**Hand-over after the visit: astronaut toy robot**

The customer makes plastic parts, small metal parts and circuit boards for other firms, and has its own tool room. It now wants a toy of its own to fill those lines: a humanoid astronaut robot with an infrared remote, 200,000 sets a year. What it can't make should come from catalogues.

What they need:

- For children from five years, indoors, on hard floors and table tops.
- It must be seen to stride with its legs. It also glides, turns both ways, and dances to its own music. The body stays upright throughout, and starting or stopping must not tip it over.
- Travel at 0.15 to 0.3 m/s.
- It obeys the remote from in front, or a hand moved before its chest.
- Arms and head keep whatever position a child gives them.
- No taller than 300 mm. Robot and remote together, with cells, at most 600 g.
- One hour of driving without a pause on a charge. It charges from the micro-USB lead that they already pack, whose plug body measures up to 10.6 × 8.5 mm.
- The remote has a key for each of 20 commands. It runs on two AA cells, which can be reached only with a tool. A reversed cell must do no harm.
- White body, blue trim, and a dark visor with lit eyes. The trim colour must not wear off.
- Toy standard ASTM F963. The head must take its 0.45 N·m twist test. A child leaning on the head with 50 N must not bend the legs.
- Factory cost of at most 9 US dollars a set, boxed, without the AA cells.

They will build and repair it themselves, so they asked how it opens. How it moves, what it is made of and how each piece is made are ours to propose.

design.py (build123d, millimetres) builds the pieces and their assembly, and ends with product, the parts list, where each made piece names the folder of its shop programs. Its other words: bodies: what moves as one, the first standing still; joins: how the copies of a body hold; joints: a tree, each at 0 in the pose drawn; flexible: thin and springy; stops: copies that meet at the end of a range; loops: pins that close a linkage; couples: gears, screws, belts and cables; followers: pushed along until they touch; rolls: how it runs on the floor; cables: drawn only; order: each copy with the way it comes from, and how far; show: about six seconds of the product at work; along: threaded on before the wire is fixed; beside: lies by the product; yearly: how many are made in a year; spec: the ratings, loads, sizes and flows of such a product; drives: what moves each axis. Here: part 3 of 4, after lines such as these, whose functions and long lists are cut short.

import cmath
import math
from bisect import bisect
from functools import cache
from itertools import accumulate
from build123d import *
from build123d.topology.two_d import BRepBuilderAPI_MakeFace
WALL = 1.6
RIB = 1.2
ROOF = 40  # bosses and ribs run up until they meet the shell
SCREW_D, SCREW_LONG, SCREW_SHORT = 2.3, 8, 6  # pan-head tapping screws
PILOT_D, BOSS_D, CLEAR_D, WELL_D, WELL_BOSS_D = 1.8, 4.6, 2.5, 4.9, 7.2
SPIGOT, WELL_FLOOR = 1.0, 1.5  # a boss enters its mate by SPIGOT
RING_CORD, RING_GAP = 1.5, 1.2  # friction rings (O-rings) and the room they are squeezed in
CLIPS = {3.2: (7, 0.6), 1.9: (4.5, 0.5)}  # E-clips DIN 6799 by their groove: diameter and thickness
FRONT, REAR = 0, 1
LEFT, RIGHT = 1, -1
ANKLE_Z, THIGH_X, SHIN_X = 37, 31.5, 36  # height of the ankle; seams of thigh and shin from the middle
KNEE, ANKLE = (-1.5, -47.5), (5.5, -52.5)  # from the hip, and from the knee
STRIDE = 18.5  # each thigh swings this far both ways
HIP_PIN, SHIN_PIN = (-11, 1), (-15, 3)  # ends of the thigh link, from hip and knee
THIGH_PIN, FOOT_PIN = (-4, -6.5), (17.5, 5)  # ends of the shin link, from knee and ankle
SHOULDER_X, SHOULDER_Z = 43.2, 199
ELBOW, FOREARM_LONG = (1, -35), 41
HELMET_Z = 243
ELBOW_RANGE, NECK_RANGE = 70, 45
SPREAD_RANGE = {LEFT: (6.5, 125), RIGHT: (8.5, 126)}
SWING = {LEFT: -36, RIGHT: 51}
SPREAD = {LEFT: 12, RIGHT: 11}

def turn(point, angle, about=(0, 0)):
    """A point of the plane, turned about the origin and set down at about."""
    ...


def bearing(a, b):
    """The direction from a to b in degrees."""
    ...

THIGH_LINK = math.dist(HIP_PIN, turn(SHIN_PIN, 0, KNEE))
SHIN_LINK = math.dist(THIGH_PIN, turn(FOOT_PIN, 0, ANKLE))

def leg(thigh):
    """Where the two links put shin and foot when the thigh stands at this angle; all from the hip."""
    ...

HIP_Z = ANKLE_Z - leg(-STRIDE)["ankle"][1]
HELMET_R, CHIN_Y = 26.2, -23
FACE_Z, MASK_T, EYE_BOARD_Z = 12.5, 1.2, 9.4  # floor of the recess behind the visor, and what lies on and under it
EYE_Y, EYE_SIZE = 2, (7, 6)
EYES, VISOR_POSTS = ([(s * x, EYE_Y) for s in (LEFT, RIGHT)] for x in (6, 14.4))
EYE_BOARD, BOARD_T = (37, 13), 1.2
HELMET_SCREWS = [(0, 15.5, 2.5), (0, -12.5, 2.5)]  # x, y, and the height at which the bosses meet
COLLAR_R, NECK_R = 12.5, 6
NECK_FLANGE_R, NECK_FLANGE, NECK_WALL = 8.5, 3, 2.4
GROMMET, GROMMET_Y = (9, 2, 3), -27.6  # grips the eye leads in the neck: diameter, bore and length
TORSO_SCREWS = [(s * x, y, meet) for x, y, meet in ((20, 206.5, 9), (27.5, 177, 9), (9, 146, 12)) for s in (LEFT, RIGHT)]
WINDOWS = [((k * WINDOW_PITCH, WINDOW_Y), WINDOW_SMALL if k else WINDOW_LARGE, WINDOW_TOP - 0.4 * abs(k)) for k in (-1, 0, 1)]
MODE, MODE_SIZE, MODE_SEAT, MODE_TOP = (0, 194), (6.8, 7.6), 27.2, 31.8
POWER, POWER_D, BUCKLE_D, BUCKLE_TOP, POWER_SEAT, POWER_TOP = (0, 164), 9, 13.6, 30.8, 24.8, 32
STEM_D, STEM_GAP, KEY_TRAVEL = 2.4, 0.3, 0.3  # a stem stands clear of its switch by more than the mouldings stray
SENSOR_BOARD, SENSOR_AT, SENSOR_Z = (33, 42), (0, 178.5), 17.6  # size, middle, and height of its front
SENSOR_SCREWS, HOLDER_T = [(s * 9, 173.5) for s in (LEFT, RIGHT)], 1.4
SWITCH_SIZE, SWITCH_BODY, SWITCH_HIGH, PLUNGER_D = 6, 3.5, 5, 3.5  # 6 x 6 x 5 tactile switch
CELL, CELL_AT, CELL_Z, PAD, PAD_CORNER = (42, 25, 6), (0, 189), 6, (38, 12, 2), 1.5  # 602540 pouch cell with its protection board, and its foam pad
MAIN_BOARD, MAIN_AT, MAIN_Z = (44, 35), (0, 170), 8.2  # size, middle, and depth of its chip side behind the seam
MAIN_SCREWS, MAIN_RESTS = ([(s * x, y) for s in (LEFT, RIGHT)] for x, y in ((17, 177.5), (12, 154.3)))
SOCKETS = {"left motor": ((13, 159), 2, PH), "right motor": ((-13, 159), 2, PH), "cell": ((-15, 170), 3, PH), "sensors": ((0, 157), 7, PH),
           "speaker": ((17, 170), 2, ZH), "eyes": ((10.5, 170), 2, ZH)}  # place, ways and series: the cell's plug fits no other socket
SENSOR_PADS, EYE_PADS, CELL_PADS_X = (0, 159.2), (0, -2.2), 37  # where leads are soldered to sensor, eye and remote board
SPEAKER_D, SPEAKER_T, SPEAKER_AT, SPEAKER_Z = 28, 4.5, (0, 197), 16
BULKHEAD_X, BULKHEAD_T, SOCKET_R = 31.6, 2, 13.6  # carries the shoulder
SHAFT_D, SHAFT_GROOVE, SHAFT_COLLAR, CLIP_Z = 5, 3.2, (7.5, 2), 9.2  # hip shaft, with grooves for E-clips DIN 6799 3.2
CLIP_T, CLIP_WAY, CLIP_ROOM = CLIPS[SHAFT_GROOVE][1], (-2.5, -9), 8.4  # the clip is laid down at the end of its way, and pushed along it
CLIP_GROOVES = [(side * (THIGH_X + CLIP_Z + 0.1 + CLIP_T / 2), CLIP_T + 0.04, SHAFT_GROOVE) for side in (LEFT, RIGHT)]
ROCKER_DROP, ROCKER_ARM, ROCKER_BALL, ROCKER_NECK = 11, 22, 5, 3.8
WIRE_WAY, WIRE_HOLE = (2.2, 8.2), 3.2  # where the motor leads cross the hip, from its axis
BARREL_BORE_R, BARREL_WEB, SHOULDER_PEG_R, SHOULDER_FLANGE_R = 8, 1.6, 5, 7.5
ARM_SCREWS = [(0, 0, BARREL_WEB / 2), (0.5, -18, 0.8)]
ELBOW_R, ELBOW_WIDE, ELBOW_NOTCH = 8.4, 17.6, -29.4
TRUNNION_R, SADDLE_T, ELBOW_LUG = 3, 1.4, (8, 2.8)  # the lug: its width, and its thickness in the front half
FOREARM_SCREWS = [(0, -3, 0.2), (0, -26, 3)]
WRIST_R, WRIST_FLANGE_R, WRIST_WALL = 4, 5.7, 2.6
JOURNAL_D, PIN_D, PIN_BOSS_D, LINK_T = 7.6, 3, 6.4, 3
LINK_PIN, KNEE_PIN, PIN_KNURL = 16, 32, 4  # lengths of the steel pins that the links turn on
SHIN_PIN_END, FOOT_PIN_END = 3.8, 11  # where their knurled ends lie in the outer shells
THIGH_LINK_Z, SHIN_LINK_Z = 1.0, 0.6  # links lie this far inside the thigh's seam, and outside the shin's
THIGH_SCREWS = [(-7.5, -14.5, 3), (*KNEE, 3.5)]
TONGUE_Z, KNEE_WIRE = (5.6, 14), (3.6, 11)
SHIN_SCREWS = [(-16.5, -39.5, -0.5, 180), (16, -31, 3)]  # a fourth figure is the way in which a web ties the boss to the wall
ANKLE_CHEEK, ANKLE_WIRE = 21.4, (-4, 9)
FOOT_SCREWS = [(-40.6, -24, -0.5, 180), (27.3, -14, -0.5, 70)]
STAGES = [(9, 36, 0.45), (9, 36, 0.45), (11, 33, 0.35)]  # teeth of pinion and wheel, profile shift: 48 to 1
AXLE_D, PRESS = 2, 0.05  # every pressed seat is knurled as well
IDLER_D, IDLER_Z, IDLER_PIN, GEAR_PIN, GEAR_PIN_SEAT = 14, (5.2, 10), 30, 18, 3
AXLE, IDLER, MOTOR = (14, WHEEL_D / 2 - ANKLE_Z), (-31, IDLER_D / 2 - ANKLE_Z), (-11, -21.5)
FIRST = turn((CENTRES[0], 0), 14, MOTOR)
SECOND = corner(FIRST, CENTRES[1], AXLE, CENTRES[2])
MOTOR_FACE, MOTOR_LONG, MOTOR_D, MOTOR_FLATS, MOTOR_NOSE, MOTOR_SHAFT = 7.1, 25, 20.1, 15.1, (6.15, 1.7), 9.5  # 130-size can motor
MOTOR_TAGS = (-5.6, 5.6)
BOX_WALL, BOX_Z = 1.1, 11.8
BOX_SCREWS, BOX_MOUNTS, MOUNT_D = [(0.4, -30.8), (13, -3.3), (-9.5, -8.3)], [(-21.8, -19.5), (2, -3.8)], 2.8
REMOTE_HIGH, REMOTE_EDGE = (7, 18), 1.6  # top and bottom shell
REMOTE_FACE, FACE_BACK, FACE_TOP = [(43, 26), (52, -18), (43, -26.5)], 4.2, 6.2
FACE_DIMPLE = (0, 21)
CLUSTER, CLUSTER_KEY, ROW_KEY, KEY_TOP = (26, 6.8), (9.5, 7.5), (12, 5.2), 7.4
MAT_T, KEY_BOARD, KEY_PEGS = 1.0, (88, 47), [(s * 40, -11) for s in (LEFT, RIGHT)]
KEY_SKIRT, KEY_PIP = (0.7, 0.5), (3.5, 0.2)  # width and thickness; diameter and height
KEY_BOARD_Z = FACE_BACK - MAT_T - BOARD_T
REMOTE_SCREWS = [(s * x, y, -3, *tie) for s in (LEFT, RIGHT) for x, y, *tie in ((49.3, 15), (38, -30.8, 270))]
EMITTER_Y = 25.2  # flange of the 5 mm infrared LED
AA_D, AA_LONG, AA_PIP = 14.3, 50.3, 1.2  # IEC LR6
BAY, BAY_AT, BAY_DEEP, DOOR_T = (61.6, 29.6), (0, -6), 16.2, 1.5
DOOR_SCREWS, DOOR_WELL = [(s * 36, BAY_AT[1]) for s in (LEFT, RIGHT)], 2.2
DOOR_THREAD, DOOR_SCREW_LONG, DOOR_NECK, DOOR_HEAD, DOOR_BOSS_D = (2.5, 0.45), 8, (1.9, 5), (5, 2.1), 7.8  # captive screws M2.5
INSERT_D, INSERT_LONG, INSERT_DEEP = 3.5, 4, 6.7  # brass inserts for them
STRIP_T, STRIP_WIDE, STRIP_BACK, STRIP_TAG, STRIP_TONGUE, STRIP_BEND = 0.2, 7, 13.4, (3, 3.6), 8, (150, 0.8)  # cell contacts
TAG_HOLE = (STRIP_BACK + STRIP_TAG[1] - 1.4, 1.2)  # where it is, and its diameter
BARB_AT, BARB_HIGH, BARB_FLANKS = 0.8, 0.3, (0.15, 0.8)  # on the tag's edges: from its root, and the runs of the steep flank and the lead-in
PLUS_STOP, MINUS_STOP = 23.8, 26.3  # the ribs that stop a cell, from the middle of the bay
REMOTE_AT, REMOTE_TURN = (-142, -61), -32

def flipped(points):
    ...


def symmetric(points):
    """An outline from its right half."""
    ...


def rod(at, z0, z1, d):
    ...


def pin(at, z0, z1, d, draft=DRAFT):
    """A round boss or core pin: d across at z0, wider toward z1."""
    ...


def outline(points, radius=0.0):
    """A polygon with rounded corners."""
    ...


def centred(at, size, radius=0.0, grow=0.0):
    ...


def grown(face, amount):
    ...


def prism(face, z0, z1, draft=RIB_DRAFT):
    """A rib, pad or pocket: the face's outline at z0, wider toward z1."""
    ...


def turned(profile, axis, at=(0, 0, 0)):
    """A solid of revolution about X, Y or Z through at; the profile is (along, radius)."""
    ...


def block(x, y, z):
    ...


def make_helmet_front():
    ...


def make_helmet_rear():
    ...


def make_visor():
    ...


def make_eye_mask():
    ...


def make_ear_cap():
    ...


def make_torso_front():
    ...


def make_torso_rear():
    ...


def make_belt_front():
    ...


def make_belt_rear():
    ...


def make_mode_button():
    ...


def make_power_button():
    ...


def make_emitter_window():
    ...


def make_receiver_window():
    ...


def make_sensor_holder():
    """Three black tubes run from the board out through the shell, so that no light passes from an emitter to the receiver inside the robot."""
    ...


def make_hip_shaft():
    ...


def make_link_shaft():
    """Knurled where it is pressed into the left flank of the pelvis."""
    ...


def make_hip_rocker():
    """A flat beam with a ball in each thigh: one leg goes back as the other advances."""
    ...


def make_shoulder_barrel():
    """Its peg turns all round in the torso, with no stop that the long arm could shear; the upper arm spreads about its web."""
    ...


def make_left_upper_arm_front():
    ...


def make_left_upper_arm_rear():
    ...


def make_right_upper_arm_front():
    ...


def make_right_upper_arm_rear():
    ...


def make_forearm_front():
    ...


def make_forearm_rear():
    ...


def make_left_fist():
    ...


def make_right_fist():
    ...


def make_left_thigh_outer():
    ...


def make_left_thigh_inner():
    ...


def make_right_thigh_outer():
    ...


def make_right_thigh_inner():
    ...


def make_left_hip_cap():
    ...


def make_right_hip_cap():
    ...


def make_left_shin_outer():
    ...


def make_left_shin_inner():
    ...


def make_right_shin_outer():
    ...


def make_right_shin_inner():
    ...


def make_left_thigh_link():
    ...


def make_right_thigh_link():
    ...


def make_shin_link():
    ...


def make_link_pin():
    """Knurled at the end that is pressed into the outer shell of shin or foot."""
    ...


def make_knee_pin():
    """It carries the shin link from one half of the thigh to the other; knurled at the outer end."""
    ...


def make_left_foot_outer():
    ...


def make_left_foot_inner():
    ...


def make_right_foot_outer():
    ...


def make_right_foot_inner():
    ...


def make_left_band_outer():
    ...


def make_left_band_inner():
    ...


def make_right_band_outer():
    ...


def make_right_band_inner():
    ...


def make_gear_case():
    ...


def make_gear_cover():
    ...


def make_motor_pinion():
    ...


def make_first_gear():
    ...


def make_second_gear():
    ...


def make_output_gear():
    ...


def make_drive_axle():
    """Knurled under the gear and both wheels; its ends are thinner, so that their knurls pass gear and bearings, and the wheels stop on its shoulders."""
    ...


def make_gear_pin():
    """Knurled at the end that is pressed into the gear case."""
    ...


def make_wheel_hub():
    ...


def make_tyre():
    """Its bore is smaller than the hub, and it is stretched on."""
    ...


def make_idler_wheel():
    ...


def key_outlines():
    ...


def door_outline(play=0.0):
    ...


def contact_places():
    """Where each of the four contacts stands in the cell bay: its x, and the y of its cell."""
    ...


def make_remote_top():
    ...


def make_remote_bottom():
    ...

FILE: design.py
def make_remote_face():
    face = outline(symmetric(REMOTE_FACE), 3)
    with BuildPart() as plate:
        add([prism(grown(face, 0.9), FACE_BACK, REMOTE_HIGH[FRONT] - WALL, 0), prism(face, FACE_BACK, FACE_TOP, 0)])
        add([prism(grown(key, 0.2), 0, KEY_TOP, 0) for key in key_outlines()], mode=Mode.SUBTRACT)
        add(pin(FACE_DIMPLE, FACE_TOP - 0.6, FACE_TOP + 0.1, 1.1, 20), mode=Mode.SUBTRACT)
        add([rod(at, KEY_BOARD_Z - 0.4, FACE_BACK, 2) for at in KEY_PEGS])
    return plate.part


def make_key_mat():
    """Each key hangs in a thin skirt; its pip, printed with carbon ink, bridges two contacts on the board."""
    back, floor = FACE_BACK - MAT_T, FACE_BACK - KEY_SKIRT[1]
    with BuildPart() as mat:
        add(prism(centred((0, 0), KEY_BOARD, 2), back, FACE_BACK, 0))
        add([prism(key, back, KEY_TOP, 0) for key in key_outlines()])
        add([prism(grown(key, KEY_SKIRT[0]), back, floor, 0) for key in key_outlines()] + [rod(at, 0, KEY_TOP, 2.1) for at in KEY_PEGS], mode=Mode.SUBTRACT)
        add([rod(tuple(key.center()), floor - KEY_PIP[1], floor, KEY_PIP[0]) for key in key_outlines()])
    return mat.part


def make_cell_door():
    with BuildPart() as door:
        add([prism(door_outline(), 0, DOOR_T, 0), *(pin(at, DOOR_WELL + RIB, 0.5, DOOR_BOSS_D) for at in DOOR_SCREWS)])
        add([pin(at, DOOR_WELL, -1, DOOR_HEAD[0] + 0.4) + rod(at, 0, 5, DOOR_THREAD[0] + 0.2) for at in DOOR_SCREWS], mode=Mode.SUBTRACT)
    return door.part


def contact_outline():
    """The back of a cell contact with its solder tag, from the bend along X. The tag's barbs bite into the ends of its slot."""
    (tag_wide, tag_long), half, (steep, lead_in) = STRIP_TAG, STRIP_WIDE / 2, BARB_FLANKS
    tag = [(0, 0), (BARB_AT - steep, 0), (BARB_AT, BARB_HIGH), (BARB_AT + lead_in, 0), (tag_long, 0)]
    return [(STRIP_BACK, half), *((STRIP_BACK + x, tag_wide / 2 + y) for x, y in tag)]


def make_cell_contact():
    (angle, r), t, edge = STRIP_BEND, STRIP_T, contact_outline()
    inner, outer = (turn((0, -radius), -angle, (0, r + t)) for radius in (r, r + t))
    with BuildPart() as contact:
        with BuildSketch(Plane.XZ):
            with BuildLine():
                Polyline(inner, turn((STRIP_TONGUE, 0), 180 - angle, inner), turn((STRIP_TONGUE, 0), 180 - angle, outer), outer)
                for radius in (r, r + t):
                    CenterArc((0, r + t), radius, -90, -angle)
                Line((0, 0), (0, t))
            make_face()
        extrude(amount=STRIP_WIDE / 2, both=True)
        with BuildSketch():
            add(outline([(0, STRIP_WIDE / 2), *edge, *((x, -y) for x, y in edge[::-1]), (0, -STRIP_WIDE / 2)]))
            with Locations((TAG_HOLE[0], 0)):
                Circle(TAG_HOLE[1] / 2, mode=Mode.SUBTRACT)
        extrude(amount=t)
    return contact.part


# ======== Bare boards and the cell's pad
def board(size, middle, holes, d=CLEAR_D):
    with BuildPart() as bare:
        with BuildSketch():
            RectangleRounded(*size, 2)
            with Locations(*((x - middle[0], y - middle[1]) for x, y in holes)):
                Circle(d / 2, mode=Mode.SUBTRACT)
        extrude(amount=BOARD_T)
    return bare.part


def make_main_board():
    return board(MAIN_BOARD, MAIN_AT, MAIN_SCREWS)


def make_sensor_board():
    return board(SENSOR_BOARD, SENSOR_AT, SENSOR_SCREWS)


def make_eye_board():
    return board(EYE_BOARD, (0, EYE_Y), VISOR_POSTS)


def make_remote_board():
    return board(KEY_BOARD, (0, 0), KEY_PEGS, 2.1)


def make_cell_pad():
    with BuildPart() as pad:
        with BuildSketch():
            RectangleRounded(*PAD[:2], PAD_CORNER)
        extrude(amount=PAD[2])
    return pad.part


# ======== Bought parts
def make_screw(long):
    with BuildPart() as screw:
        add(turned([(-long, 0), (-long, 0.25), (0.8 * SCREW_D - long, SCREW_D / 2), (0, SCREW_D / 2), (0, 2.2), (1.1, 2.2), (1.9, 1.45), (1.9, 0)], "Z"))
        with BuildSketch(Plane.XY.offset(0.9)):
            Rectangle(2.4, 0.5)
            Rectangle(0.5, 2.4)
        extrude(amount=1, mode=Mode.SUBTRACT)
    return screw.part


def make_ring(bore):
    with BuildPart() as ring:
        Torus((bore + RING_CORD) / 2, RING_CORD / 2)
    return ring.part


def make_grommet():
    with BuildPart() as grommet:
        with BuildSketch():
            Circle(GROMMET[0] / 2)
            Circle(GROMMET[1] / 2, mode=Mode.SUBTRACT)
        extrude(amount=GROMMET[2])
    return grommet.part

def make_idler_pin():
    with BuildPart() as dowel:
        add(rod((0, 0), 0, IDLER_PIN, AXLE_D))
        chamfer(dowel.edges().filter_by(GeomType.CIRCLE), 0.2)
    return dowel.part


def make_clip(groove):
    d, thick = CLIPS[groove]
    with BuildPart() as clip:
        with BuildSketch():
            Circle(d / 2)
            Circle(groove / 2, mode=Mode.SUBTRACT)
            Rectangle(d, 0.83 * groove, align=(Align.MIN, Align.CENTER), mode=Mode.SUBTRACT)
        extrude(amount=thick)
    return clip.part


def make_door_screw():
    """Its neck slides in an E-clip behind the door, so that it comes out of its insert and stays with the door."""
    r, long, (neck, plain), (head, high) = DOOR_THREAD[0] / 2, DOOR_SCREW_LONG, DOOR_NECK, DOOR_HEAD
    with BuildPart() as screw:
        add(turned([(-long, 0), (-long, r - 0.3), (0.3 - long, r), (-plain, r), (-plain, neck / 2), (0, neck / 2), (0, head / 2), (1, head / 2), (high, 1.5), (high, 0)], "Z"))
        with BuildSketch(Plane.XY.offset(high - 1)):
            Rectangle(2.6, 0.5)
            Rectangle(0.5, 2.6)
        extrude(amount=1, mode=Mode.SUBTRACT)
    return screw.part


def make_insert():
    with BuildPart() as insert:
        add(rod((0, 0), -INSERT_LONG, 0, INSERT_D))
        add(rod((0, 0), -INSERT_LONG, 0, DOOR_THREAD[0]), mode=Mode.SUBTRACT)
    return insert.part


def make_motor_can():
    back = MOTOR_FACE - MOTOR_LONG
    with BuildPart() as can:
        with BuildSketch(Plane.XY.offset(back)):
            Circle(MOTOR_D / 2)
            Rectangle(MOTOR_FLATS, MOTOR_D, mode=Mode.INTERSECT)
        extrude(amount=MOTOR_LONG)
        add([rod((0, 0), MOTOR_FACE, MOTOR_FACE + MOTOR_NOSE[1], MOTOR_NOSE[0]), rod((0, 0), back - 2, back, 8)])
        add([block((x - 0.15, x + 0.15), (-1, 1), (back - 2.6, back)) for x in MOTOR_TAGS])
        add(rod((0, 0), back + 1, ROOF, AXLE_D + 0.06), mode=Mode.SUBTRACT)
    return can.part


def make_motor_shaft():
    with BuildPart() as shaft:
        add(rod((0, 0), MOTOR_FACE - MOTOR_LONG + 1.1, MOTOR_FACE + MOTOR_SHAFT, AXLE_D))
    return shaft.part


def make_pouch_cell():
    with BuildPart() as cell:
        Box(*CELL, align=(Align.CENTER, Align.CENTER, Align.MIN))
        fillet(cell.edges().filter_by(Axis.X), 1.2)
    return cell.part


def make_speaker():
    r = SPEAKER_D / 2
    with BuildPart() as speaker:
        add(turned([(0.8, 0), (0.8, r - 3), (0, r - 1.6), (0, r), (2, r), (2.8, r - 5), (SPEAKER_T, r - 5.5), (SPEAKER_T, 0)], "Z"))
    return speaker.part


def make_switch_body():
    with BuildPart() as body:
        Box(SWITCH_SIZE, SWITCH_SIZE, SWITCH_BODY, align=(Align.CENTER, Align.CENTER, Align.MIN))
        add(rod((0, 0), 1.5, SWITCH_BODY, PLUNGER_D + 0.1), mode=Mode.SUBTRACT)
    return body.part


def make_switch_plunger():
    with BuildPart() as plunger:
        add(rod((0, 0), 1.5 + KEY_TRAVEL, SWITCH_HIGH, PLUNGER_D))
    return plunger.part


def plug_body(ways, series, grip=0.0):
    """The part of a plug that enters its socket, with its key."""
    pitch, deep, _, high = series
    half, key = (ways + 0.4) * pitch / 2 + grip, deep / 2 - 0.85
    return block((-half, half), (0.55 - deep / 2, key), (1.2, high)) + block((-0.5, 0.5), (key, deep / 2), (2.5, high))


def make_socket(name):
    _, ways, series = SOCKETS[name]
    pitch, deep, high, _ = series
    with BuildPart() as socket:
        Box((ways + 0.95) * pitch, deep, high, align=(Align.CENTER, Align.CENTER, Align.MIN))
        add(plug_body(ways, series), mode=Mode.SUBTRACT)
    return socket.part


def make_plug(name):
    _, ways, series = SOCKETS[name]
    pitch, deep, _, high = series
    with BuildPart() as plug:
        add([plug_body(ways, series, 0.02), prism(centred((0, 0), ((ways + 0.9) * pitch, deep)), high - 1, high, 0)])
    return plug.part


def make_aa_cell():
    r = AA_D / 2
    with BuildPart() as cell:
        add(turned([(0, 0), (0, r - 0.4), (0.5, r), (AA_LONG - 1.7, r), (AA_LONG - AA_PIP, r - 0.4), (AA_LONG - AA_PIP, 2.55), (AA_LONG, 2.55), (AA_LONG, 0)], "Z"))
    return cell.part


def make_emitter():
    """A 5 mm LED along Y, its leads bent up to the board."""
    with BuildPart() as led:
        add([turned([(0, 0), (0, 2.9), (1, 2.9), (1, 2.5), (6.1, 2.5), (6.1, 0)], "Y"), Pos(0, 6.1) * Rot(90, 0, 0) * Solid.make_sphere(2.5)])
        for x in (-1.27, 1.27):
            add([block((x - 0.25, x + 0.25), (-4.5, 0), (-0.25, 0.25)), block((x - 0.25, x + 0.25), (-4.5, -4), (0, KEY_BOARD_Z)),
                 block((x - 0.25, x + 0.25), (-9, -4), (KEY_BOARD_Z - 0.5, KEY_BOARD_Z))])
    return led.part


# ======== Where everything stands
SIDES = {LEFT: "left", RIGHT: "right"}
OVER = Rot(180, 0, 0)
TORSO = Location(Plane.XZ)
HEAD = TORSO * Pos(0, HELMET_Z)
MAIN = TORSO * Pos(0, 0, BOARD_T - MAIN_Z)  # the side of the main board that carries the sockets
HANDSET = Pos(*REMOTE_AT, REMOTE_HIGH[REAR]) * Rot(0, 0, REMOTE_TURN)
ROCKER_TURN = math.degrees(math.asin(ROCKER_DROP * math.tan(math.radians(STRIDE)) / ROCKER_ARM))
ROCKER = TORSO * Pos(0, HIP_Z - ROCKER_DROP) * Rot(0, -ROCKER_TURN, 0)


def leg_frame(x, at, angle):
    return Pos(x, at[0], HIP_Z + at[1]) * Location(Plane.YZ) * Rot(0, 0, angle)


POSE = {s: leg(-s * STRIDE) for s in SIDES}
THIGH = {s: leg_frame(s * THIGH_X, (0, 0), p["thigh"]) for s, p in POSE.items()}
SHIN = {s: leg_frame(s * SHIN_X, p["knee"], p["shin"]) for s, p in POSE.items()}
FOOT = {s: leg_frame(s * SHIN_X, p["ankle"], p["foot"]) for s, p in POSE.items()}
UPPER_LINK = {s: leg_frame(s * (THIGH_X - THIGH_LINK_Z - LINK_T / 2), HIP_PIN, bearing(HIP_PIN, p["shin_pin"])) for s, p in POSE.items()}
LOWER_LINK = {s: leg_frame(s * (SHIN_X + SHIN_LINK_Z + LINK_T / 2), p["thigh_pin"], bearing(p["thigh_pin"], p["foot_pin"])) for s, p in POSE.items()}
BARREL = {s: Pos(s * SHOULDER_X, 0, SHOULDER_Z) * Rot(-SWING[s], 0, 0) * Location(Plane.XZ) for s in SIDES}
UPPER_ARM = {s: BARREL[s] * Rot(0, 0, s * SPREAD[s]) for s in SIDES}
FOREARM = {s: UPPER_ARM[s] * Pos(s * ELBOW[0], ELBOW[1]) for s in SIDES}
FIST = {s: FOREARM[s] * Pos(0, -FOREARM_LONG) for s in SIDES}
OUTWARD = {LEFT: Pos(), RIGHT: OVER}  # turns a pin's knurl to the outside of its leg
LINK_PINS = {s: [frame[s] * Pos(*at, s * (end - LINK_PIN / 2)) * OUTWARD[s] for frame, at, end in ((SHIN, SHIN_PIN, SHIN_PIN_END), (FOOT, FOOT_PIN, FOOT_PIN_END))] for s in SIDES}
PLUGS = {name: MAIN * Pos(*at) for name, (at, *_) in SOCKETS.items()}
MOTOR_PLUGS, SMALL_PLUGS = [PLUGS["left motor"], PLUGS["right motor"]], [PLUGS["speaker"], PLUGS["eyes"]]
DOOR_SEATS = [HANDSET * Pos(*at, DOOR_WELL - REMOTE_HIGH[REAR]) * OVER for at in DOOR_SCREWS]


def gear_places():
    """Pinion, first, second and output gear in the foot, each turned so that its teeth mesh."""
    centres, angles = [MOTOR, FIRST, SECOND, AXLE], [0]
    for (pinion, wheel, _), a, b in zip(STAGES, centres, centres[1:]):
        angles.append(bearing(a, b) + 180 + 180 / wheel - (angles[-1] - bearing(a, b)) * pinion / wheel)
    return [Pos(*at) * Rot(0, 0, angle) for at, angle in zip(centres, angles)]


GEARS = gear_places()


def in_wells(frame, screws, side=-1, mirrored=1):
    """Screws that go in from this side of a seam."""
    return [frame * Pos(mirrored * x, y, side * (SPIGOT + WELL_FLOOR - meet)) * (OVER if side < 0 else Pos()) for x, y, meet, *_ in screws]


LONG_SCREWS = {"head": in_wells(HEAD, HELMET_SCREWS), "torso": in_wells(TORSO, TORSO_SCREWS), "remote": in_wells(HANDSET, REMOTE_SCREWS),
               "sensor board": [TORSO * Pos(*at, SENSOR_Z - BOARD_T) * OVER for at in SENSOR_SCREWS]}
SHORT_SCREWS = {"eye board": [HEAD * Pos(*at, EYE_BOARD_Z - BOARD_T) * OVER for at in VISOR_POSTS], "main board": [MAIN * Pos(*at) for at in MAIN_SCREWS]}
for s, name in SIDES.items():
    LONG_SCREWS |= {f"{name} upper arm": in_wells(UPPER_ARM[s], ARM_SCREWS, mirrored=s), f"{name} forearm": in_wells(FOREARM[s], FOREARM_SCREWS),
                    f"{name} thigh": in_wells(THIGH[s], THIGH_SCREWS, -s), f"{name} shin": in_wells(SHIN[s], SHIN_SCREWS, -s), f"{name} foot": in_wells(FOOT[s], FOOT_SCREWS, -s)}
    SHORT_SCREWS[f"{name} gearbox"] = [FOOT[s] * Pos(*at, BOX_Z + BOX_WALL) for at in BOX_SCREWS]


def both_ends(place):
    return [place, place * OVER]


def contact_frame(x, y):
    """The contact's back lies on the bay's end wall, its tag up through the roof."""
    return HANDSET * Location(Plane((x, y, BAY_DEEP - REMOTE_HIGH[REAR] - STRIP_BACK - 0.05), x_dir=(0, 0, 1), z_dir=(-x, 0, 0)))


def aa_frame(x, y):
    return HANDSET * Location(Plane((math.copysign(AA_LONG - AA_PIP - PLUS_STOP, x), y, DOOR_T + 0.2 + AA_D / 2 - REMOTE_HIGH[REAR]), z_dir=(-x, 0, 0)))


if __name__ == "__main__":
    barrel, forearm_front, forearm_rear, ear_cap = make_shoulder_barrel(), make_forearm_front(), make_forearm_rear(), make_ear_cap()
    shin_link, link_pin, knee_pin, gear_case, gear_cover = make_shin_link(), make_link_pin(), make_knee_pin(), make_gear_case(), make_gear_cover()
    pinion, first_gear, second_gear, output_gear = make_motor_pinion(), make_first_gear(), make_second_gear(), make_output_gear()
    axle, hub, tyre, idler, contact = make_drive_axle(), make_wheel_hub(), make_tyre(), make_idler_wheel(), make_cell_contact()
    long_screw, short_screw, gear_pin, idler_pin, clip = make_screw(SCREW_LONG), make_screw(SCREW_SHORT), make_gear_pin(), make_idler_pin(), make_clip(SHAFT_GROOVE)
    shoulder_ring, wrist_ring, elbow_ring = (make_ring(2 * r) for r in (SHOULDER_PEG_R, WRIST_R, TRUNNION_R))
    motor_can, motor_shaft, switch_body, plunger = make_motor_can(), make_motor_shaft(), make_switch_body(), make_switch_plunger()
    socket, plug, small_socket, small_plug = make_socket("left motor"), make_plug("left motor"), make_socket("eyes"), make_plug("eyes")
    emitter_window, aa_cell, door_screw, door_clip, insert = make_emitter_window(), make_aa_cell(), make_door_screw(), make_clip(DOOR_NECK[0]), make_insert()
    assembly = Compound(children=[
        TORSO * make_torso_front(),  # Torso front-1
        TORSO * make_torso_rear(),  # Torso rear-1
        TORSO * make_belt_front(),  # Belt front-1
        TORSO * make_belt_rear(),  # Belt rear-1
        TORSO * Pos(*MODE) * make_mode_button(),  # Mode button-1
        TORSO * Pos(*POWER) * make_power_button(),  # Power button-1
        *[TORSO * Pos(*at) * emitter_window for at, *_ in WINDOWS[::2]],  # Emitter window
        TORSO * Pos(*WINDOWS[1][0]) * make_receiver_window(),  # Receiver window-1
        TORSO * make_sensor_holder(),  # Sensor holder-1
        TORSO * Pos(*SENSOR_AT, SENSOR_Z - BOARD_T) * make_sensor_board(),  # Sensor board-1
        *[TORSO * Pos(*at, SENSOR_Z) * switch_body for at in (MODE, POWER)],  # Switch body
        *[TORSO * Pos(*at, SENSOR_Z) * plunger for at in (MODE, POWER)],  # Switch plunger
        TORSO * Pos(*CELL_AT, CELL_Z) * make_pouch_cell(),  # Lithium cell-1
        TORSO * Pos(*CELL_AT, CELL_Z - PAD[2]) * make_cell_pad(),  # Cell pad-1
        MAIN * Pos(*MAIN_AT) * Rot(0, 180, 0) * make_main_board(),  # Main board-1
        *[place * socket for place in MOTOR_PLUGS],  # Socket
        *[place * plug for place in MOTOR_PLUGS],  # Plug
        PLUGS["cell"] * make_socket("cell"),  # Cell socket-1
        PLUGS["cell"] * make_plug("cell"),  # Cell plug-1
        PLUGS["sensors"] * make_socket("sensors"),  # Sensor socket-1
        PLUGS["sensors"] * make_plug("sensors"),  # Sensor plug-1
        *[place * small_socket for place in SMALL_PLUGS],  # Small socket
        *[place * small_plug for place in SMALL_PLUGS],  # Small plug
        TORSO * Pos(*SPEAKER_AT, -SPEAKER_Z) * make_speaker(),  # Speaker-1
        leg_frame(0, (0, 0), 0) * make_hip_shaft(),  # Hip shaft-1
        leg_frame(0, HIP_PIN, 0) * make_link_shaft(),  # Link shaft-1
        *[leg_frame(z - CLIP_T / 2, (0, 0), POSE[s]["thigh"] + bearing(CLIP_WAY, (0, 0))) * clip for s, (z, *_) in zip(SIDES, CLIP_GROOVES)],  # E-clip
        ROCKER * Rot(90, 0, 0) * make_hip_rocker(),  # Hip rocker-1
        HEAD * make_helmet_front(),  # Helmet front-1
        HEAD * make_helmet_rear(),  # Helmet rear-1
        HEAD * make_visor(),  # Visor-1
        HEAD * make_eye_mask(),  # Eye mask-1
        HEAD * Pos(0, EYE_Y, EYE_BOARD_Z - BOARD_T) * make_eye_board(),  # Eye board-1
        *[HEAD * Rot(0, 90 * s, 0) * ear_cap for s in SIDES],  # Ear cap
        HEAD * Pos(0, CHIN_Y - NECK_WALL - RING_GAP / 2) * Rot(90, 0, 0) * make_ring(2 * NECK_R),  # Neck ring-1
        HEAD * Pos(0, GROMMET_Y) * Rot(-90, 0, 0) * make_grommet(),  # Grommet-1
        *[BARREL[s] * Rot(0, 90 - 90 * s, 0) * barrel for s in SIDES],  # Shoulder barrel
        *[BARREL[s] * Pos(s * (BULKHEAD_X - BULKHEAD_T - RING_GAP / 2 - SHOULDER_X), 0) * Rot(0, 90, 0) * shoulder_ring for s in SIDES],  # Shoulder ring
        *[UPPER_ARM[s] * Pos(0, 0, -(BARREL_WEB + RING_GAP) / 2) * wrist_ring for s in SIDES],  # Spread ring
        UPPER_ARM[LEFT] * make_left_upper_arm_front(),  # Left upper arm front-1
        UPPER_ARM[LEFT] * make_left_upper_arm_rear(),  # Left upper arm rear-1
        UPPER_ARM[RIGHT] * make_right_upper_arm_front(),  # Right upper arm front-1
        UPPER_ARM[RIGHT] * make_right_upper_arm_rear(),  # Right upper arm rear-1
        *[FOREARM[s] * forearm_front for s in SIDES],  # Forearm front
        *[FOREARM[s] * forearm_rear for s in SIDES],  # Forearm rear
        *[FOREARM[s] * Pos(end * (ELBOW_WIDE + RING_GAP) / 2, 0) * Rot(0, 90, 0) * elbow_ring for s in SIDES for end in SIDES],  # Elbow ring
        FIST[LEFT] * make_left_fist(),  # Left fist-1
        FIST[RIGHT] * make_right_fist(),  # Right fist-1
        *[FIST[s] * Pos(0, WRIST_WALL + RING_GAP / 2) * Rot(90, 0, 0) * wrist_ring for s in SIDES],  # Wrist ring
        THIGH[LEFT] * make_left_thigh_outer(),  # Left thigh outer-1
        THIGH[LEFT] * make_left_thigh_inner(),  # Left thigh inner-1
        THIGH[LEFT] * make_left_hip_cap(),  # Left hip cap-1
        THIGH[RIGHT] * make_right_thigh_outer(),  # Right thigh outer-1
        THIGH[RIGHT] * make_right_thigh_inner(),  # Right thigh inner-1
        THIGH[RIGHT] * make_right_hip_cap(),  # Right hip cap-1
        SHIN[LEFT] * make_left_shin_outer(),  # Left shin outer-1
        SHIN[LEFT] * make_left_shin_inner(),  # Left shin inner-1
        SHIN[RIGHT] * make_right_shin_outer(),  # Right shin outer-1
        SHIN[RIGHT] * make_right_shin_inner(),  # Right shin inner-1
        UPPER_LINK[LEFT] * make_left_thigh_link(),  # Left thigh link-1
        UPPER_LINK[RIGHT] * make_right_thigh_link(),  # Right thigh link-1
        *[LOWER_LINK[s] * shin_link for s in SIDES],  # Shin link
        *[place * link_pin for s in SIDES for place in LINK_PINS[s]],  # Link pin
        *[THIGH[s] * Pos(*turn(THIGH_PIN, 0, KNEE)) * OUTWARD[s] * knee_pin for s in SIDES],  # Knee pin
        FOOT[LEFT] * make_left_foot_outer(),  # Left foot outer-1
        FOOT[LEFT] * make_left_foot_inner(),  # Left foot inner-1
        FOOT[LEFT] * make_left_band_outer(),  # Left band outer-1
        FOOT[LEFT] * make_left_band_inner(),  # Left band inner-1
        FOOT[RIGHT] * make_right_foot_outer(),  # Right foot outer-1
        FOOT[RIGHT] * make_right_foot_inner(),  # Right foot inner-1
        FOOT[RIGHT] * make_right_band_outer(),  # Right band outer-1
        FOOT[RIGHT] * make_right_band_inner(),  # Right band inner-1
        *[FOOT[s] * Pos(0, 0, BOX_Z) * gear_case for s in SIDES],  # Gear case
        *[FOOT[s] * gear_cover for s in SIDES],  # Gear cover
        *[FOOT[s] * Pos(*MOTOR) * motor_can for s in SIDES],  # Motor can
        *[FOOT[s] * GEARS[0] * motor_shaft for s in SIDES],  # Motor shaft
        *[FOOT[s] * GEARS[0] * pinion for s in SIDES],  # Motor pinion
        *[FOOT[s] * GEARS[1] * first_gear for s in SIDES],  # First gear
        *[FOOT[s] * GEARS[2] * second_gear for s in SIDES],  # Second gear
        *[FOOT[s] * GEARS[3] * output_gear for s in SIDES],  # Output gear
        *[FOOT[s] * Pos(*at, BOX_Z + 1 - GEAR_PIN / 2) * gear_pin for s in SIDES for at in (FIRST, SECOND)],  # Gear pin
        *[FOOT[s] * Pos(*AXLE) * axle for s in SIDES],  # Drive axle
        *[place * hub for s in SIDES for place in both_ends(FOOT[s] * Pos(*AXLE))],  # Wheel hub
        *[place * tyre for s in SIDES for place in both_ends(FOOT[s] * Pos(*AXLE))],  # Tyre
        *[FOOT[s] * Pos(*IDLER, -IDLER_PIN / 2) * idler_pin for s in SIDES],  # Idler pin
        *[place * idler for s in SIDES for place in both_ends(FOOT[s] * Pos(*IDLER))],  # Idler wheel
        HANDSET * make_remote_top(),  # Remote top-1
        HANDSET * make_remote_bottom(),  # Remote bottom-1
        HANDSET * make_remote_face(),  # Remote face-1
        HANDSET * make_key_mat(),  # Key mat-1
        HANDSET * Pos(0, 0, KEY_BOARD_Z) * make_remote_board(),  # Remote board-1
        HANDSET * Pos(0, EMITTER_Y) * make_emitter(),  # Emitter-1
        HANDSET * Pos(0, 0, -REMOTE_HIGH[REAR]) * make_cell_door(),  # Cell door-1
        *[seat * door_screw for seat in DOOR_SEATS],  # Door screw
        *[seat * Pos(0, 0, -RIB - CLIPS[DOOR_NECK[0]][1]) * door_clip for seat in DOOR_SEATS],  # Door clip
        *[seat * Pos(0, 0, DOOR_WELL - INSERT_DEEP) * insert for seat in DOOR_SEATS],  # Insert
        *[contact_frame(*at) * contact for at in contact_places()],  # Cell contact
        *[aa_frame(*at) * aa_cell for at in contact_places()[::3]],  # AA cell
        *[place * long_screw for places in LONG_SCREWS.values() for place in places],  # Long screw
        *[place * short_screw for places in SHORT_SCREWS.values() for place in places],  # Short screw
    ])


# ======== The product
WHITE, BLUE, BLACK, NATURAL = "#f1eeec plastic", "#1620b4 plastic", "#15161a plastic", "#e9e6dc plastic"
MOTOR_NAME = "130-size can motor 3.7 V 0.9 W, 9000 rpm at 0.6 mN m, with knurled shaft and noise capacitor"
SWITCH_NAME = "tactile switch 6 x 6 x 5, 12 V 50 mA"
RATIO = math.prod(wheel / pinion for pinion, wheel, _ in STAGES)
X, Y, Z = (1, 0, 0), (0, 1, 0), (0, 0, 1)


def made(material, finish, *names):
    return {name: {"folder": name.lower().replace(" ", "_"), "material": material, "finish": finish} for name in names}


def handed(*names):
    return [f"{side} {name}" for side in ("Left", "Right") for name in names]


def bought(name, finish, material, grams):
    return {"bought": name, "finish": finish, "material": material, "grams": grams}


def one(*names):
    return [f"{name}-1" for name in names]


def own(side, *names):
    """This side's copy of each piece; a name in lower case is a left or right piece."""
    return [f"{SIDES[side].title()} {name}-1" if name.islower() else f"{name}-{1 if side == LEFT else 2}" for name in names]


def pair(side, name):
    return [f"{name}-{k + 1 - side}" for k in (1, 2)]


def screws(group):
    name, table = ("Long screw", LONG_SCREWS) if group in LONG_SCREWS else ("Short screw", SHORT_SCREWS)
    return [f"{name}-{k}" for k, key in enumerate((key for key, places in table.items() for _ in places), 1) if key == group]


def spot(frame, point=(0, 0, 0)):
    return [round(v, 4) for v in (frame * Pos(*point)).position]


def way(frame, direction, sign=1):
    return [round(sign * v, 6) for v in (frame * Pos(*direction)).position - frame.position]


def hinge(name, on, moves, frame, axis=Z, sign=1, **more):
    return {"name": name, "type": "hinge", "on": on, "moves": moves, "at": spot(frame), "axis": way(frame, axis, sign), **more}


def put(copies, direction=None, travel=40, **more):
    return {"put": [copies] if isinstance(copies, str) else copies, **({"from": direction, "travel": travel} if direction else {}), **more}


def stretched(copies):
    return put(copies, in_place="opened")


def arm_bodies(s):
    name = SIDES[s]
    return {f"{name} shoulder": own(s, "Shoulder barrel", "Shoulder ring"),
            f"{name} upper arm": own(s, "upper arm front", "upper arm rear", "Spread ring") + screws(f"{name} upper arm"),
            f"{name} forearm": own(s, "Forearm front", "Forearm rear") + pair(s, "Elbow ring") + screws(f"{name} forearm"),
            f"{name} fist": own(s, "fist", "Wrist ring")}


def leg_bodies(s):
    name = SIDES[s]
    return {f"{name} thigh": own(s, "thigh outer", "thigh inner", "hip cap", "Knee pin") + screws(f"{name} thigh"),
            f"{name} shin": own(s, "shin outer", "shin inner") + pair(s, "Link pin")[:1] + screws(f"{name} shin"),
            f"{name} foot": own(s, "foot outer", "foot inner", "band outer", "band inner", "Gear case", "Gear cover", "Motor can", "Idler pin") + pair(s, "Gear pin")
            + pair(s, "Link pin")[1:] + screws(f"{name} foot") + screws(f"{name} gearbox"),
            f"{name} thigh link": own(s, "thigh link"), f"{name} shin link": own(s, "Shin link"),
            f"{name} wheels": own(s, "Drive axle", "Output gear") + pair(s, "Wheel hub") + pair(s, "Tyre"),
            f"{name} second gear": own(s, "Second gear"), f"{name} first gear": own(s, "First gear"), f"{name} rotor": own(s, "Motor shaft", "Motor pinion"),
            **{f"{name} idler {k}": [copy] for k, copy in enumerate(pair(s, "Idler wheel"), 1)}}


def arm_joints(s):
    """Shoulder and wrist carry no wire and turn all round. The fist passes the hip once the arm is spread 18 degrees, and the arm the shoulder armour at 52."""
    name = SIDES[s]
    return [hinge(f"{name} swing", "torso", f"{name} shoulder", BARREL[s], X, -1, after={f"{name} spread": 45}, holds_by=own(s, "Shoulder ring") + one("Torso front")),
            hinge(f"{name} spread", f"{name} shoulder", f"{name} upper arm", UPPER_ARM[s], Z, s, range=[a - SPREAD[s] for a in SPREAD_RANGE[s]],
                  holds_by=own(s, "Spread ring", "Shoulder barrel")),
            hinge(f"{name} elbow", f"{name} upper arm", f"{name} forearm", FOREARM[s], X, -1, range=[0, ELBOW_RANGE], after={f"{name} spread": 20},
                  holds_by=pair(s, "Elbow ring")[:1] + own(s, "upper arm front")),
            hinge(f"{name} wrist", f"{name} forearm", f"{name} fist", FIST[s], Y, s, holds_by=own(s, "Wrist ring", "Forearm front"))]


def arm_stops(s):
    near, far = ("rear", "front")[::s]
    ends = [[own(s, f"upper arm {near}") + one(f"Torso {half}") for half in (near, far)],
            [own(s, f"Forearm {half}", f"upper arm {half}") for half in ("front", "rear")]]
    return [{"joint": joint["name"], "at": at, "between": between} for joint, pairs in zip(arm_joints(s)[1:], ends) for at, between in zip(joint["range"], pairs)]


def leg_joints(s):
    name, foot = SIDES[s], f"{SIDES[s]} foot"
    chain = [("hip", "torso", f"{name} thigh", THIGH[s]), ("knee", f"{name} thigh", f"{name} shin", SHIN[s]), ("ankle", f"{name} shin", foot, FOOT[s])]
    if s == LEFT:
        limb = [hinge(f"left {joint}", lower, upper, frame, Z, -1, **({"range": [0, 2 * STRIDE]} if joint == "hip" else {})) for joint, upper, lower, frame in chain[::-1]]
    else:
        limb = [hinge(f"right {joint}", upper, lower, frame) for joint, upper, lower, frame in chain]
    return [*limb,
            hinge(f"{name} thigh link", "torso", f"{name} thigh link", UPPER_LINK[s]), hinge(f"{name} shin link", f"{name} thigh", f"{name} shin link", LOWER_LINK[s]),
            *(hinge(f"{name} {part}", foot, f"{name} {part}", FOOT[s] * Pos(*at))
              for part, at in (("wheels", AXLE), ("second gear", SECOND), ("first gear", FIRST), ("rotor", MOTOR), ("idler 1", IDLER), ("idler 2", IDLER)))]


def leg_loops(s):
    name, drop, inward = SIDES[s], ROCKER_DROP * (1 / math.cos(math.radians(STRIDE)) - 1), ROCKER_ARM * (1 - math.cos(math.radians(ROCKER_TURN)))
    return [{"between": [f"{name} thigh link", f"{name} shin"], "at": spot(UPPER_LINK[s], (THIGH_LINK, 0, 0)), "axis": X},
            {"between": [f"{name} shin link", f"{name} foot"], "at": spot(LOWER_LINK[s], (SHIN_LINK, 0, 0)), "axis": X},
            {"between": [f"{name} thigh", "rocker"], "type": "slot", "at": spot(ROCKER, (s * ROCKER_ARM, 0, 0)), "axis": X, "along": way(THIGH[s], (0, drop, s * inward))}]


def gear_train(s):
    parts, gears = ["rotor", "first gear", "second gear", "wheels"], own(s, "Motor pinion", "First gear", "Second gear", "Output gear")
    return [{"follows": f"{SIDES[s]} {parts[k]}", "drive": f"{SIDES[s]} {parts[k + 1]}", "ratio": -STAGES[k][1] / STAGES[k][0], "between": gears[k:k + 2]} for k in (2, 1, 0)]


def leg_joins(s):
    pressed = [own(s, "Motor pinion", "Motor shaft"), own(s, "Output gear", "Drive axle"), own(s, "Knee pin", "thigh outer"), *zip(pair(s, "Link pin"), own(s, "shin outer", "foot outer")),
               *zip(pair(s, "Tyre"), pair(s, "Wheel hub")),  # a tyre is stretched on, and holds by its own tension
               *([hub, *own(s, "Drive axle")] for hub in pair(s, "Wheel hub")), *([pin, *own(s, "Gear case")] for pin in pair(s, "Gear pin"))]
    glued = [own(s, "hip cap", "thigh outer"), own(s, "band outer", "foot outer"), own(s, "band inner", "foot inner")]
    return [[*two, "press"] for two in pressed] + [[*two, "glue"] for two in glued]


def arm_steps(s):
    name, back, front = SIDES[s], way(UPPER_ARM[s], Z, -1), way(UPPER_ARM[s], Z)
    forearm = [put(own(s, "fist")), stretched(own(s, "Wrist ring")), put(own(s, "Forearm front"), front), put(own(s, "Forearm rear"), back), put(screws(f"{name} forearm"), back)]
    forearm += [put(ring, way(FOREARM[s], X, end), 10) for ring, end in zip(pair(s, "Elbow ring"), SIDES)]
    return [{"group": f"{name} forearm", "steps": forearm},
            {"group": f"{name} arm", "steps": [put(own(s, "upper arm rear")), put(own(s, "Spread ring"), front), put(own(s, "Shoulder barrel"), front), put(f"@{name} forearm", front),
                                               put(own(s, "upper arm front"), front), put(screws(f"{name} upper arm"), back), stretched(own(s, "Shoulder ring"))]}]


def leg_steps(s):
    name, out, inward, cover, floor = SIDES[s], [s, 0, 0], [-s, 0, 0], [1, 0, 0], [-1, 0, 0]
    wheels = [{"group": f"{name} wheel {k}", "steps": [put(hub), put(tyre, side, 10)]} for k, hub, tyre, side in zip((1, 2), pair(s, "Wheel hub"), pair(s, "Tyre"), (cover, floor))]
    gearbox = [put(own(s, "Gear case")), put(pair(s, "Gear pin"), cover), put(f"@{name} motor", cover), put(f"@{name} axle", cover), put(own(s, "Second gear"), cover),
               put(own(s, "First gear"), cover), put(own(s, "Gear cover"), cover), put(screws(f"{name} gearbox"), cover), put(f"@{name} wheel 1", cover), put(f"@{name} wheel 2", floor)]
    shin_pin, foot_pin = pair(s, "Link pin")
    halves = [{"group": f"{name} {part} shell", "steps": [put(own(s, f"{part} outer")), put(pin, inward)]} for part, pin in (("shin", shin_pin), ("foot", foot_pin))]
    halves[1]["steps"] += [put(own(s, "band outer"), out), put(own(s, "Idler pin"), inward)]
    # The outer halves lie in a nest, and both links go on pins that stand in plain sight
    laid = [put(own(s, "thigh outer")), put(own(s, "Knee pin"), inward), put(f"@{name} shin shell", inward), put(f"@{name} foot shell", inward, 60),
            *(put(idler, inward) for idler in pair(s, "Idler wheel")[::s]), put(f"@{name} gearbox", inward, 60), put(own(s, "Shin link"), inward), put(own(s, "thigh link"), inward)]
    closed = [put(own(s, "foot inner"), inward), put(screws(f"{name} foot"), inward), put(own(s, "band inner"), inward), put(own(s, "shin inner"), inward, 50),
              put(screws(f"{name} shin"), inward), put(own(s, "thigh inner"), inward, 50), put(screws(f"{name} thigh"), inward)]
    return [{"group": f"{name} motor", "steps": [put(own(s, "Motor can", "Motor shaft")), put(own(s, "Motor pinion"), cover, 10)]},
            {"group": f"{name} axle", "steps": [put(own(s, "Drive axle")), put(own(s, "Output gear"), cover, 25)]}, *wheels,
            {"group": f"{name} gearbox", "steps": gearbox}, *halves, {"group": f"{name} leg", "steps": laid + closed}]


def hip_steps(s):
    """A leg slides onto both shafts and the rocker's ball while the torso lies open in its nest; its lead is then laid across the seam."""
    out = [s, 0, 0]
    return [put(f"@{SIDES[s]} leg", out, 70), put(own(s, "E-clip"), path=[way(THIGH[s], (*CLIP_WAY, 0)), [20 * s, 0, 0]]), put(own(s, "hip cap"), out, 20)]


def cable(colour, points, d=0.9):
    """A lead through these points, each a body, its frame and a place in it."""
    spots = [Vector(spot(frame, point)) for _, frame, point in points]
    legs = [(b - a).normalized() for a, b in zip(spots, spots[1:])]
    ways = [(a + b).normalized() for a, b in zip([legs[0], *legs], [*legs, legs[-1]])]
    return {"d": d, "finish": f"{colour} plastic", "through": [[body, [round(v, 2) for v in p], [round(v, 3) for v in w]] for (body, *_), p, w in zip(points, spots, ways)]}


def on(body, frame, *points):
    return [(body, frame, point) for point in points]


def from_plug(name, k):
    """Where the lead in way k leaves its plug on the main board."""
    (x, y), ways, (pitch, _, _, high) = SOCKETS[name]
    return on("torso", MAIN, *((x + (k - (ways - 1) / 2) * pitch, y, high + rise) for rise in (0, 1.2)))


def stowed(points, beside):
    """One core of a loop in the torso, so far beside its middle. Each lead has so much slack that it is plugged while the back lies beside the front."""
    spots, side, core = [Vector(point) for point in points], Vector(1, 0, 0), []
    for before, here, after in zip([spots[0], *spots], spots, [*spots[1:], spots[-1]]):
        along = (after - before).normalized()
        side = (side - along * side.dot(along)).normalized()
        core.append(tuple(here + side * beside))
    return on("torso", TORSO, *core)

def motor_lead(s, pole):
    """Through hip, knee and ankle, with slack in thigh and shin; it is threaded through the thigh's slot before its contact goes into the plug."""
    loop = [(14.5, 160.5, 5.6), (18.5, 162.3, 7), (22, 167, 7.5), (19.5, 172.3, 8.5), (13, 172.6, 10), (9, 167, 11.3), (11, 159, 12.3), (16.5, 154.8, 9.5), (16, 152, 4), (14.2, 149, 0)]
    name, d, tail = SIDES[s], 0.5 * pole, MOTOR_FACE - MOTOR_LONG - 2
    (wx, wy), (tx, ty) = WIRE_WAY, (MOTOR[0] + MOTOR_TAGS[pole > 0], MOTOR[1])
    tag = [(-1.2, -15.3, -17), (-1.5, -19, -19.25), (tx + 0.2, ty, tail)] if pole > 0 else [(0.3, -15.5, -15.4), (0, -21.5, -18), (-1.8, -25, -19.8), (-6, -27, tail), (-12.5, -26.7, tail), (tx, ty - 1, tail)]
    return (from_plug(f"{name} motor", pole > 0) + stowed(loop if s == LEFT else flipped(loop), d)
            + on("torso", TORSO, (s * 14.2, 146, d * s - wx + 0.6), (s * 17.8, HIP_Z + wy, d * s - wx))
            + on(f"{name} thigh", THIGH[s], (*turn((wx - d * s, wy), s * STRIDE), -10 * s), (6.3, 1.5, d - 4 * s), (7, -14, d - 4 * s), (1.5, -27, d - 2 * s))
            + on(f"{name} shin", SHIN[s], (*KNEE_WIRE, d - 4 * s), (5.9, 0, d - 4 * s), (5, -14, d - 6 * s), (-4, -30, d - 7 * s))
            + on(f"{name} foot", FOOT[s], (ANKLE_WIRE[0] - d, ANKLE_WIRE[1], -4 * s), (-4.5 - d, 2, -3.5 - 2.5 * s), (-4.5 - d, -2.3, -11.5), (-3 - d, -8, -15.3), *tag))


def body_leads(pole):
    """The leads of speaker and eyes."""
    d = pole / 2
    speaker = from_plug("speaker", pole > 0) + stowed([(19, 173, 1.5), (22.5, 177, -1.5), (22, 181.5, -5.3), (16, 184.5, -5.8), (12, 188.8, -6), (10, 190.3, -9.5)], d)
    eyes = [(10.5, 174, 2), (10.5, 195, 1.5), (12.5, 199, -0.5), (13.5, 195, -2.8), (13.5, 187, -3), (17.5, 182.5, -3), (21.5, 186.5, -2), (21.5, 195, -1), (16, 201, 0), (7, 207.5, 0)]
    return [speaker + on("torso", TORSO, (7.5 + pole, 190.5 + pole, 2.4 - SPEAKER_Z)),
            from_plug("eyes", pole > 0) + stowed(eyes, d) + on("torso", TORSO, (0.5, 211.5, d))
            + on("head", HEAD, (d, GROMMET_Y - 1, 0), (d, GROMMET_Y + GROMMET[2], 0), (2.4 + d, -19.5, 0), (5.6 + d, -14, 0), (5.5 + d, -7, 1.5),
                 (EYE_PADS[0] + 1.5 * pole, EYE_PADS[1], EYE_BOARD_Z - BOARD_T))]


def cell_lead(k):
    """Minus, thermistor and plus leave the cell at the end that holds its protection board."""
    loop = [(-14, 174, 4), (-11, 181, 2), (-10, 195, 1.8), (-11.5, 199.5, -0.7), (-13.3, 195, -3), (-13.5, 187.5, -3), (-17, 183, -3), (-23, 184, -2.5), (-25, 188, 2), (-24.5, 189, 7)]
    return from_plug("cell", k) + stowed(loop, k - 1) + on("torso", TORSO, (-CELL[0] / 2, CELL_AT[1] + 2 * (k - 1), CELL_Z + CELL[2] / 2))


def ribbon_core(k):
    """One core of the ribbon from the main board to the sensor board; it lies folded behind the cell."""
    plug = from_plug("sensors", k)
    fold = [(160, 4.2), (164, 1.5), (168, -3), (185, -4), (200.5, -4), (204, -0.7), (200.5, 2.6), (180, 2.8), (172, 6), (166, 11), (161, 12.6), (SENSOR_PADS[1], SENSOR_Z - BOARD_T)]
    return plug + stowed([(0, y, z) for y, z in fold], plug[0][2][0])


def remote_leads():
    """Two leads from the cells to the board, and the link that sets the cells in series."""
    (x, a), _, (_, b), _ = contact_places()
    to_board = [on("left foot", HANDSET, (x, y, 0.6), (CELL_PADS_X, y, KEY_BOARD_Z - 0.45)) for y in (a, b)]
    link = on("left foot", HANDSET, (-x, a, 0.6), (-x - 4, a - 3.5, 0.6), (-x - 4, b + 3.5, 0.6), (-x, b, 0.6))
    return [cable(colour, lead) for colour, lead in zip(("black", "red", "yellow"), (*to_board, link))]


POLES = {-1: "red", 1: "black"}
AHEAD, BEHIND, UP, DOWN = [0, -1, 0], [0, 1, 0], [0, 0, 1], [0, 0, -1]
SOCKET_COPIES = pair(LEFT, "Socket") + one("Cell socket", "Sensor socket") + pair(LEFT, "Small socket")
PLUG_COPIES = pair(LEFT, "Plug") + one("Cell plug", "Sensor plug") + pair(LEFT, "Small plug")
WINDOW_COPIES = pair(LEFT, "Emitter window") + one("Receiver window")
BUTTONS = {"mode": MODE, "power": POWER}
CONTACTS = [f"Cell contact-{k}" for k in range(1, 5)]

product = {
    "name": "Astronaut RC robot",
    "yearly": 200000,
    "pieces": {
        **made("ABS", WHITE, "Torso front", "Torso rear", "Helmet front", "Helmet rear", "Forearm front", "Forearm rear",
               *handed("upper arm front", "upper arm rear", "thigh outer", "thigh inner", "shin outer", "shin inner", "foot outer", "foot inner")),
        **made("ABS", BLUE, "Belt front", "Belt rear", "Mode button", "Power button", "Ear cap", "Shoulder barrel", *handed("fist", "hip cap", "band outer", "band inner")),
        **made("ABS", BLACK, "Eye mask", "Sensor holder", "Remote top", "Remote bottom", "Cell door"),
        **made("ABS", "#1668d8 plastic", "Remote face"),
        **made("PC", "#07080a plastic", "Visor", "Emitter window", "Receiver window"),  # smoked: they pass the eyes' light and infrared
        **made("acetal (POM)", NATURAL, "Hip rocker", *handed("thigh link"), "Shin link", "Motor pinion", "First gear", "Second gear", "Output gear", "Idler wheel"),
        **made("acetal (POM)", BLACK, "Gear case", "Gear cover", "Wheel hub"),
        **made("TPE", "black rubber", "Tyre"),
        **made("silicone", "#f4f4f2 plastic", "Key mat"),
        **made("foam", "dark grey foam", "Cell pad"),
        **made("cold-heading steel C10C", "nickel", "Hip shaft", "Link shaft", "Link pin", "Knee pin", "Drive axle", "Gear pin"),
        **made("FR4", "green", "Main board", "Sensor board", "Eye board", "Remote board"),
        "Cell contact": {"folder": "cell_contact", "material": "stainless spring steel 301", "finish": "nickel", "flexible": True},
        "Motor can": bought(MOTOR_NAME, "zinc steel", "steel", 16),
        "Motor shaft": bought(MOTOR_NAME, "steel", "steel", 1),
        "Lithium cell": bought("lithium polymer pouch cell 602540, 3.7 V 600 mAh, with protection circuit and thermistor", "aluminium", "aluminium", 13),
        "Speaker": bought("speaker 28 mm, 8 ohm 0.5 W", "zinc steel", "steel", 6),
        "Switch body": bought(SWITCH_NAME, "black plastic", "PA6", 0.2),
        "Switch plunger": bought(SWITCH_NAME, "black plastic", "PA6", 0.05),
        "Socket": bought("JST B2B-PH-K socket, 2 A", NATURAL, "PA6", 0.15),
        "Plug": bought("JST PHR-2 plug, 2 A", NATURAL, "PA6", 0.1),
        "Cell socket": bought("JST B3B-PH-K socket, 2 A", NATURAL, "PA6", 0.2),
        "Cell plug": bought("JST PHR-3 plug, 2 A", NATURAL, "PA6", 0.15),
        "Small socket": bought("JST B2B-ZR socket, 1 A", NATURAL, "PA6", 0.08),
        "Small plug": bought("JST ZHR-2 plug, 1 A", NATURAL, "PA6", 0.05),
        "Sensor socket": bought("JST B7B-PH-K socket, 2 A", NATURAL, "PA6", 0.45),
        "Sensor plug": bought("JST PHR-7 plug, 2 A", NATURAL, "PA6", 0.3),
        "Emitter": bought("infrared LED 5 mm, 940 nm 100 mA", "clear", "epoxy", 0.3),
        "AA cell": {"bought": "CELL AA", "grams": 23},
        "Grommet": bought("rubber grommet 9 x 2 x 3, strain relief for two leads", "black rubber", "rubber", 0.2),
        "Neck ring": {"bought": f"ORING {2 * NECK_R}x{RING_CORD}"},
        "Shoulder ring": {"bought": f"ORING {2 * SHOULDER_PEG_R}x{RING_CORD}"},
        "Spread ring": {"bought": f"ORING {2 * WRIST_R}x{RING_CORD}"},
        "Wrist ring": {"bought": f"ORING {2 * WRIST_R}x{RING_CORD}"},
        "Elbow ring": {"bought": f"ORING {2 * TRUNNION_R}x{RING_CORD}"},
        "E-clip": {"bought": f"DIN6799 {SHAFT_GROOVE}"},
        "Door clip": {"bought": f"DIN6799 {DOOR_NECK[0]}"},
        "Insert": {"bought": f"INSERT M{DOOR_THREAD[0]}x{INSERT_LONG}"},
        "Door screw": {**bought(f"captive pan-head screw M{DOOR_THREAD[0]} x {DOOR_SCREW_LONG} with a reduced shank", "zinc steel", "steel", 0.4),
                       "threads": [{"male": True, "d": DOOR_THREAD[0], "pitch": DOOR_THREAD[1], "from": [0, 0, -DOOR_NECK[1]], "to": [0, 0, -DOOR_SCREW_LONG]}]},
        "Idler pin": {"bought": f"ISO2338 {AXLE_D}x{IDLER_PIN}"},
        "Long screw": {"bought": f"TAPPING {SCREW_D}x{SCREW_LONG}"},
        "Short screw": {"bought": f"TAPPING {SCREW_D}x{SCREW_SHORT}"},
    },
    "bodies": {
        "left foot": [],
        "torso": one("Torso front", "Torso rear", "Belt front", "Belt rear", "Sensor holder", "Sensor board", "Lithium cell", "Cell pad", "Main board", "Speaker",
                     "Hip shaft", "Link shaft") + ["Switch body-1", "Switch body-2", "E-clip-1", "E-clip-2"] + WINDOW_COPIES + SOCKET_COPIES + PLUG_COPIES
        + screws("torso") + screws("sensor board") + screws("main board"),
        "head": one("Helmet front", "Helmet rear", "Visor", "Eye mask", "Eye board", "Neck ring", "Grommet") + ["Ear cap-1", "Ear cap-2"] + screws("head") + screws("eye board"),
        **{f"{name} button": one(f"{name.title()} button") for name in BUTTONS},
        **{f"{name} switch": [f"Switch plunger-{k}"] for k, name in enumerate(BUTTONS, 1)},
        "rocker": one("Hip rocker"),
        **arm_bodies(LEFT), **arm_bodies(RIGHT), **leg_bodies(LEFT), **leg_bodies(RIGHT),
    },
    "joins": [
        ["Belt front-1", "Torso front-1", "glue"], ["Belt rear-1", "Torso rear-1", "glue"], ["Speaker-1", "Torso rear-1", "glue"], ["Cell pad-1", "Lithium cell-1", "glue"],
        ["Grommet-1", "Helmet front-1", "clamp"], ["Link shaft-1", "Torso front-1", "press"],
        *([insert, "Remote bottom-1", "press"] for insert in pair(LEFT, "Insert")),  # pressed in hot
        *([contact, "Remote bottom-1", "press"] for contact in CONTACTS),  # by the barbs on their tags
        *([clip, screw, "snap"] for clip, screw in zip(pair(LEFT, "Door clip"), pair(LEFT, "Door screw"))),
        ["Switch body-1", "Sensor board-1", "solder"], ["Switch body-2", "Sensor board-1", "solder"], ["Emitter-1", "Remote board-1", "solder"],
        *([socket, "Main board-1", "solder"] for socket in SOCKET_COPIES),
        *([plug, socket, "press"] for plug, socket in zip(PLUG_COPIES, SOCKET_COPIES)),  # the plugs hold by their friction locks and pull out by hand
        *leg_joins(LEFT), *leg_joins(RIGHT),
    ],
    "joints": [
        *leg_joints(LEFT), *leg_joints(RIGHT), *arm_joints(LEFT), *arm_joints(RIGHT),
        hinge("neck", "torso", "head", HEAD, Y, range=[-NECK_RANGE, NECK_RANGE], holds_by=one("Neck ring", "Torso front")),
        *({"name": f"{name} {part}", "type": "slide", "on": "torso", "moves": f"{name} {part}", "at": spot(TORSO, (*at, SENSOR_Z + SWITCH_HIGH)), "axis": BEHIND, "range": [0, travel]}
          for name, at in BUTTONS.items() for part, travel in (("button", STEM_GAP + KEY_TRAVEL), ("switch", KEY_TRAVEL))),
        hinge("rocker", "torso", "rocker", ROCKER, Y),
    ],
    "stops": [
        *({"joint": "neck", "at": at, "between": one("Helmet rear", "Torso rear")} for at in (-NECK_RANGE, NECK_RANGE)),
        *({"joint": "left hip", "at": at, "between": one("Left thigh inner", "Left thigh link")} for at in (0, 2 * STRIDE)),
        *({"joint": f"{name} button", "at": 0, "between": one(f"{name.title()} button", "Torso front")} for name in BUTTONS),
        *({"joint": f"{name} switch", "at": KEY_TRAVEL, "between": [f"Switch plunger-{k}", f"Switch body-{k}"]} for k, name in enumerate(BUTTONS, 1)),
        *arm_stops(LEFT), *arm_stops(RIGHT),
    ],
    "followers": [{"joint": f"{name} switch", "between": [f"Switch plunger-{k}", *one(f"{name.title()} button")], "toward": -1} for k, name in enumerate(BUTTONS, 1)],
    "loops": leg_loops(LEFT) + leg_loops(RIGHT),
    "couples": gear_train(LEFT) + gear_train(RIGHT),
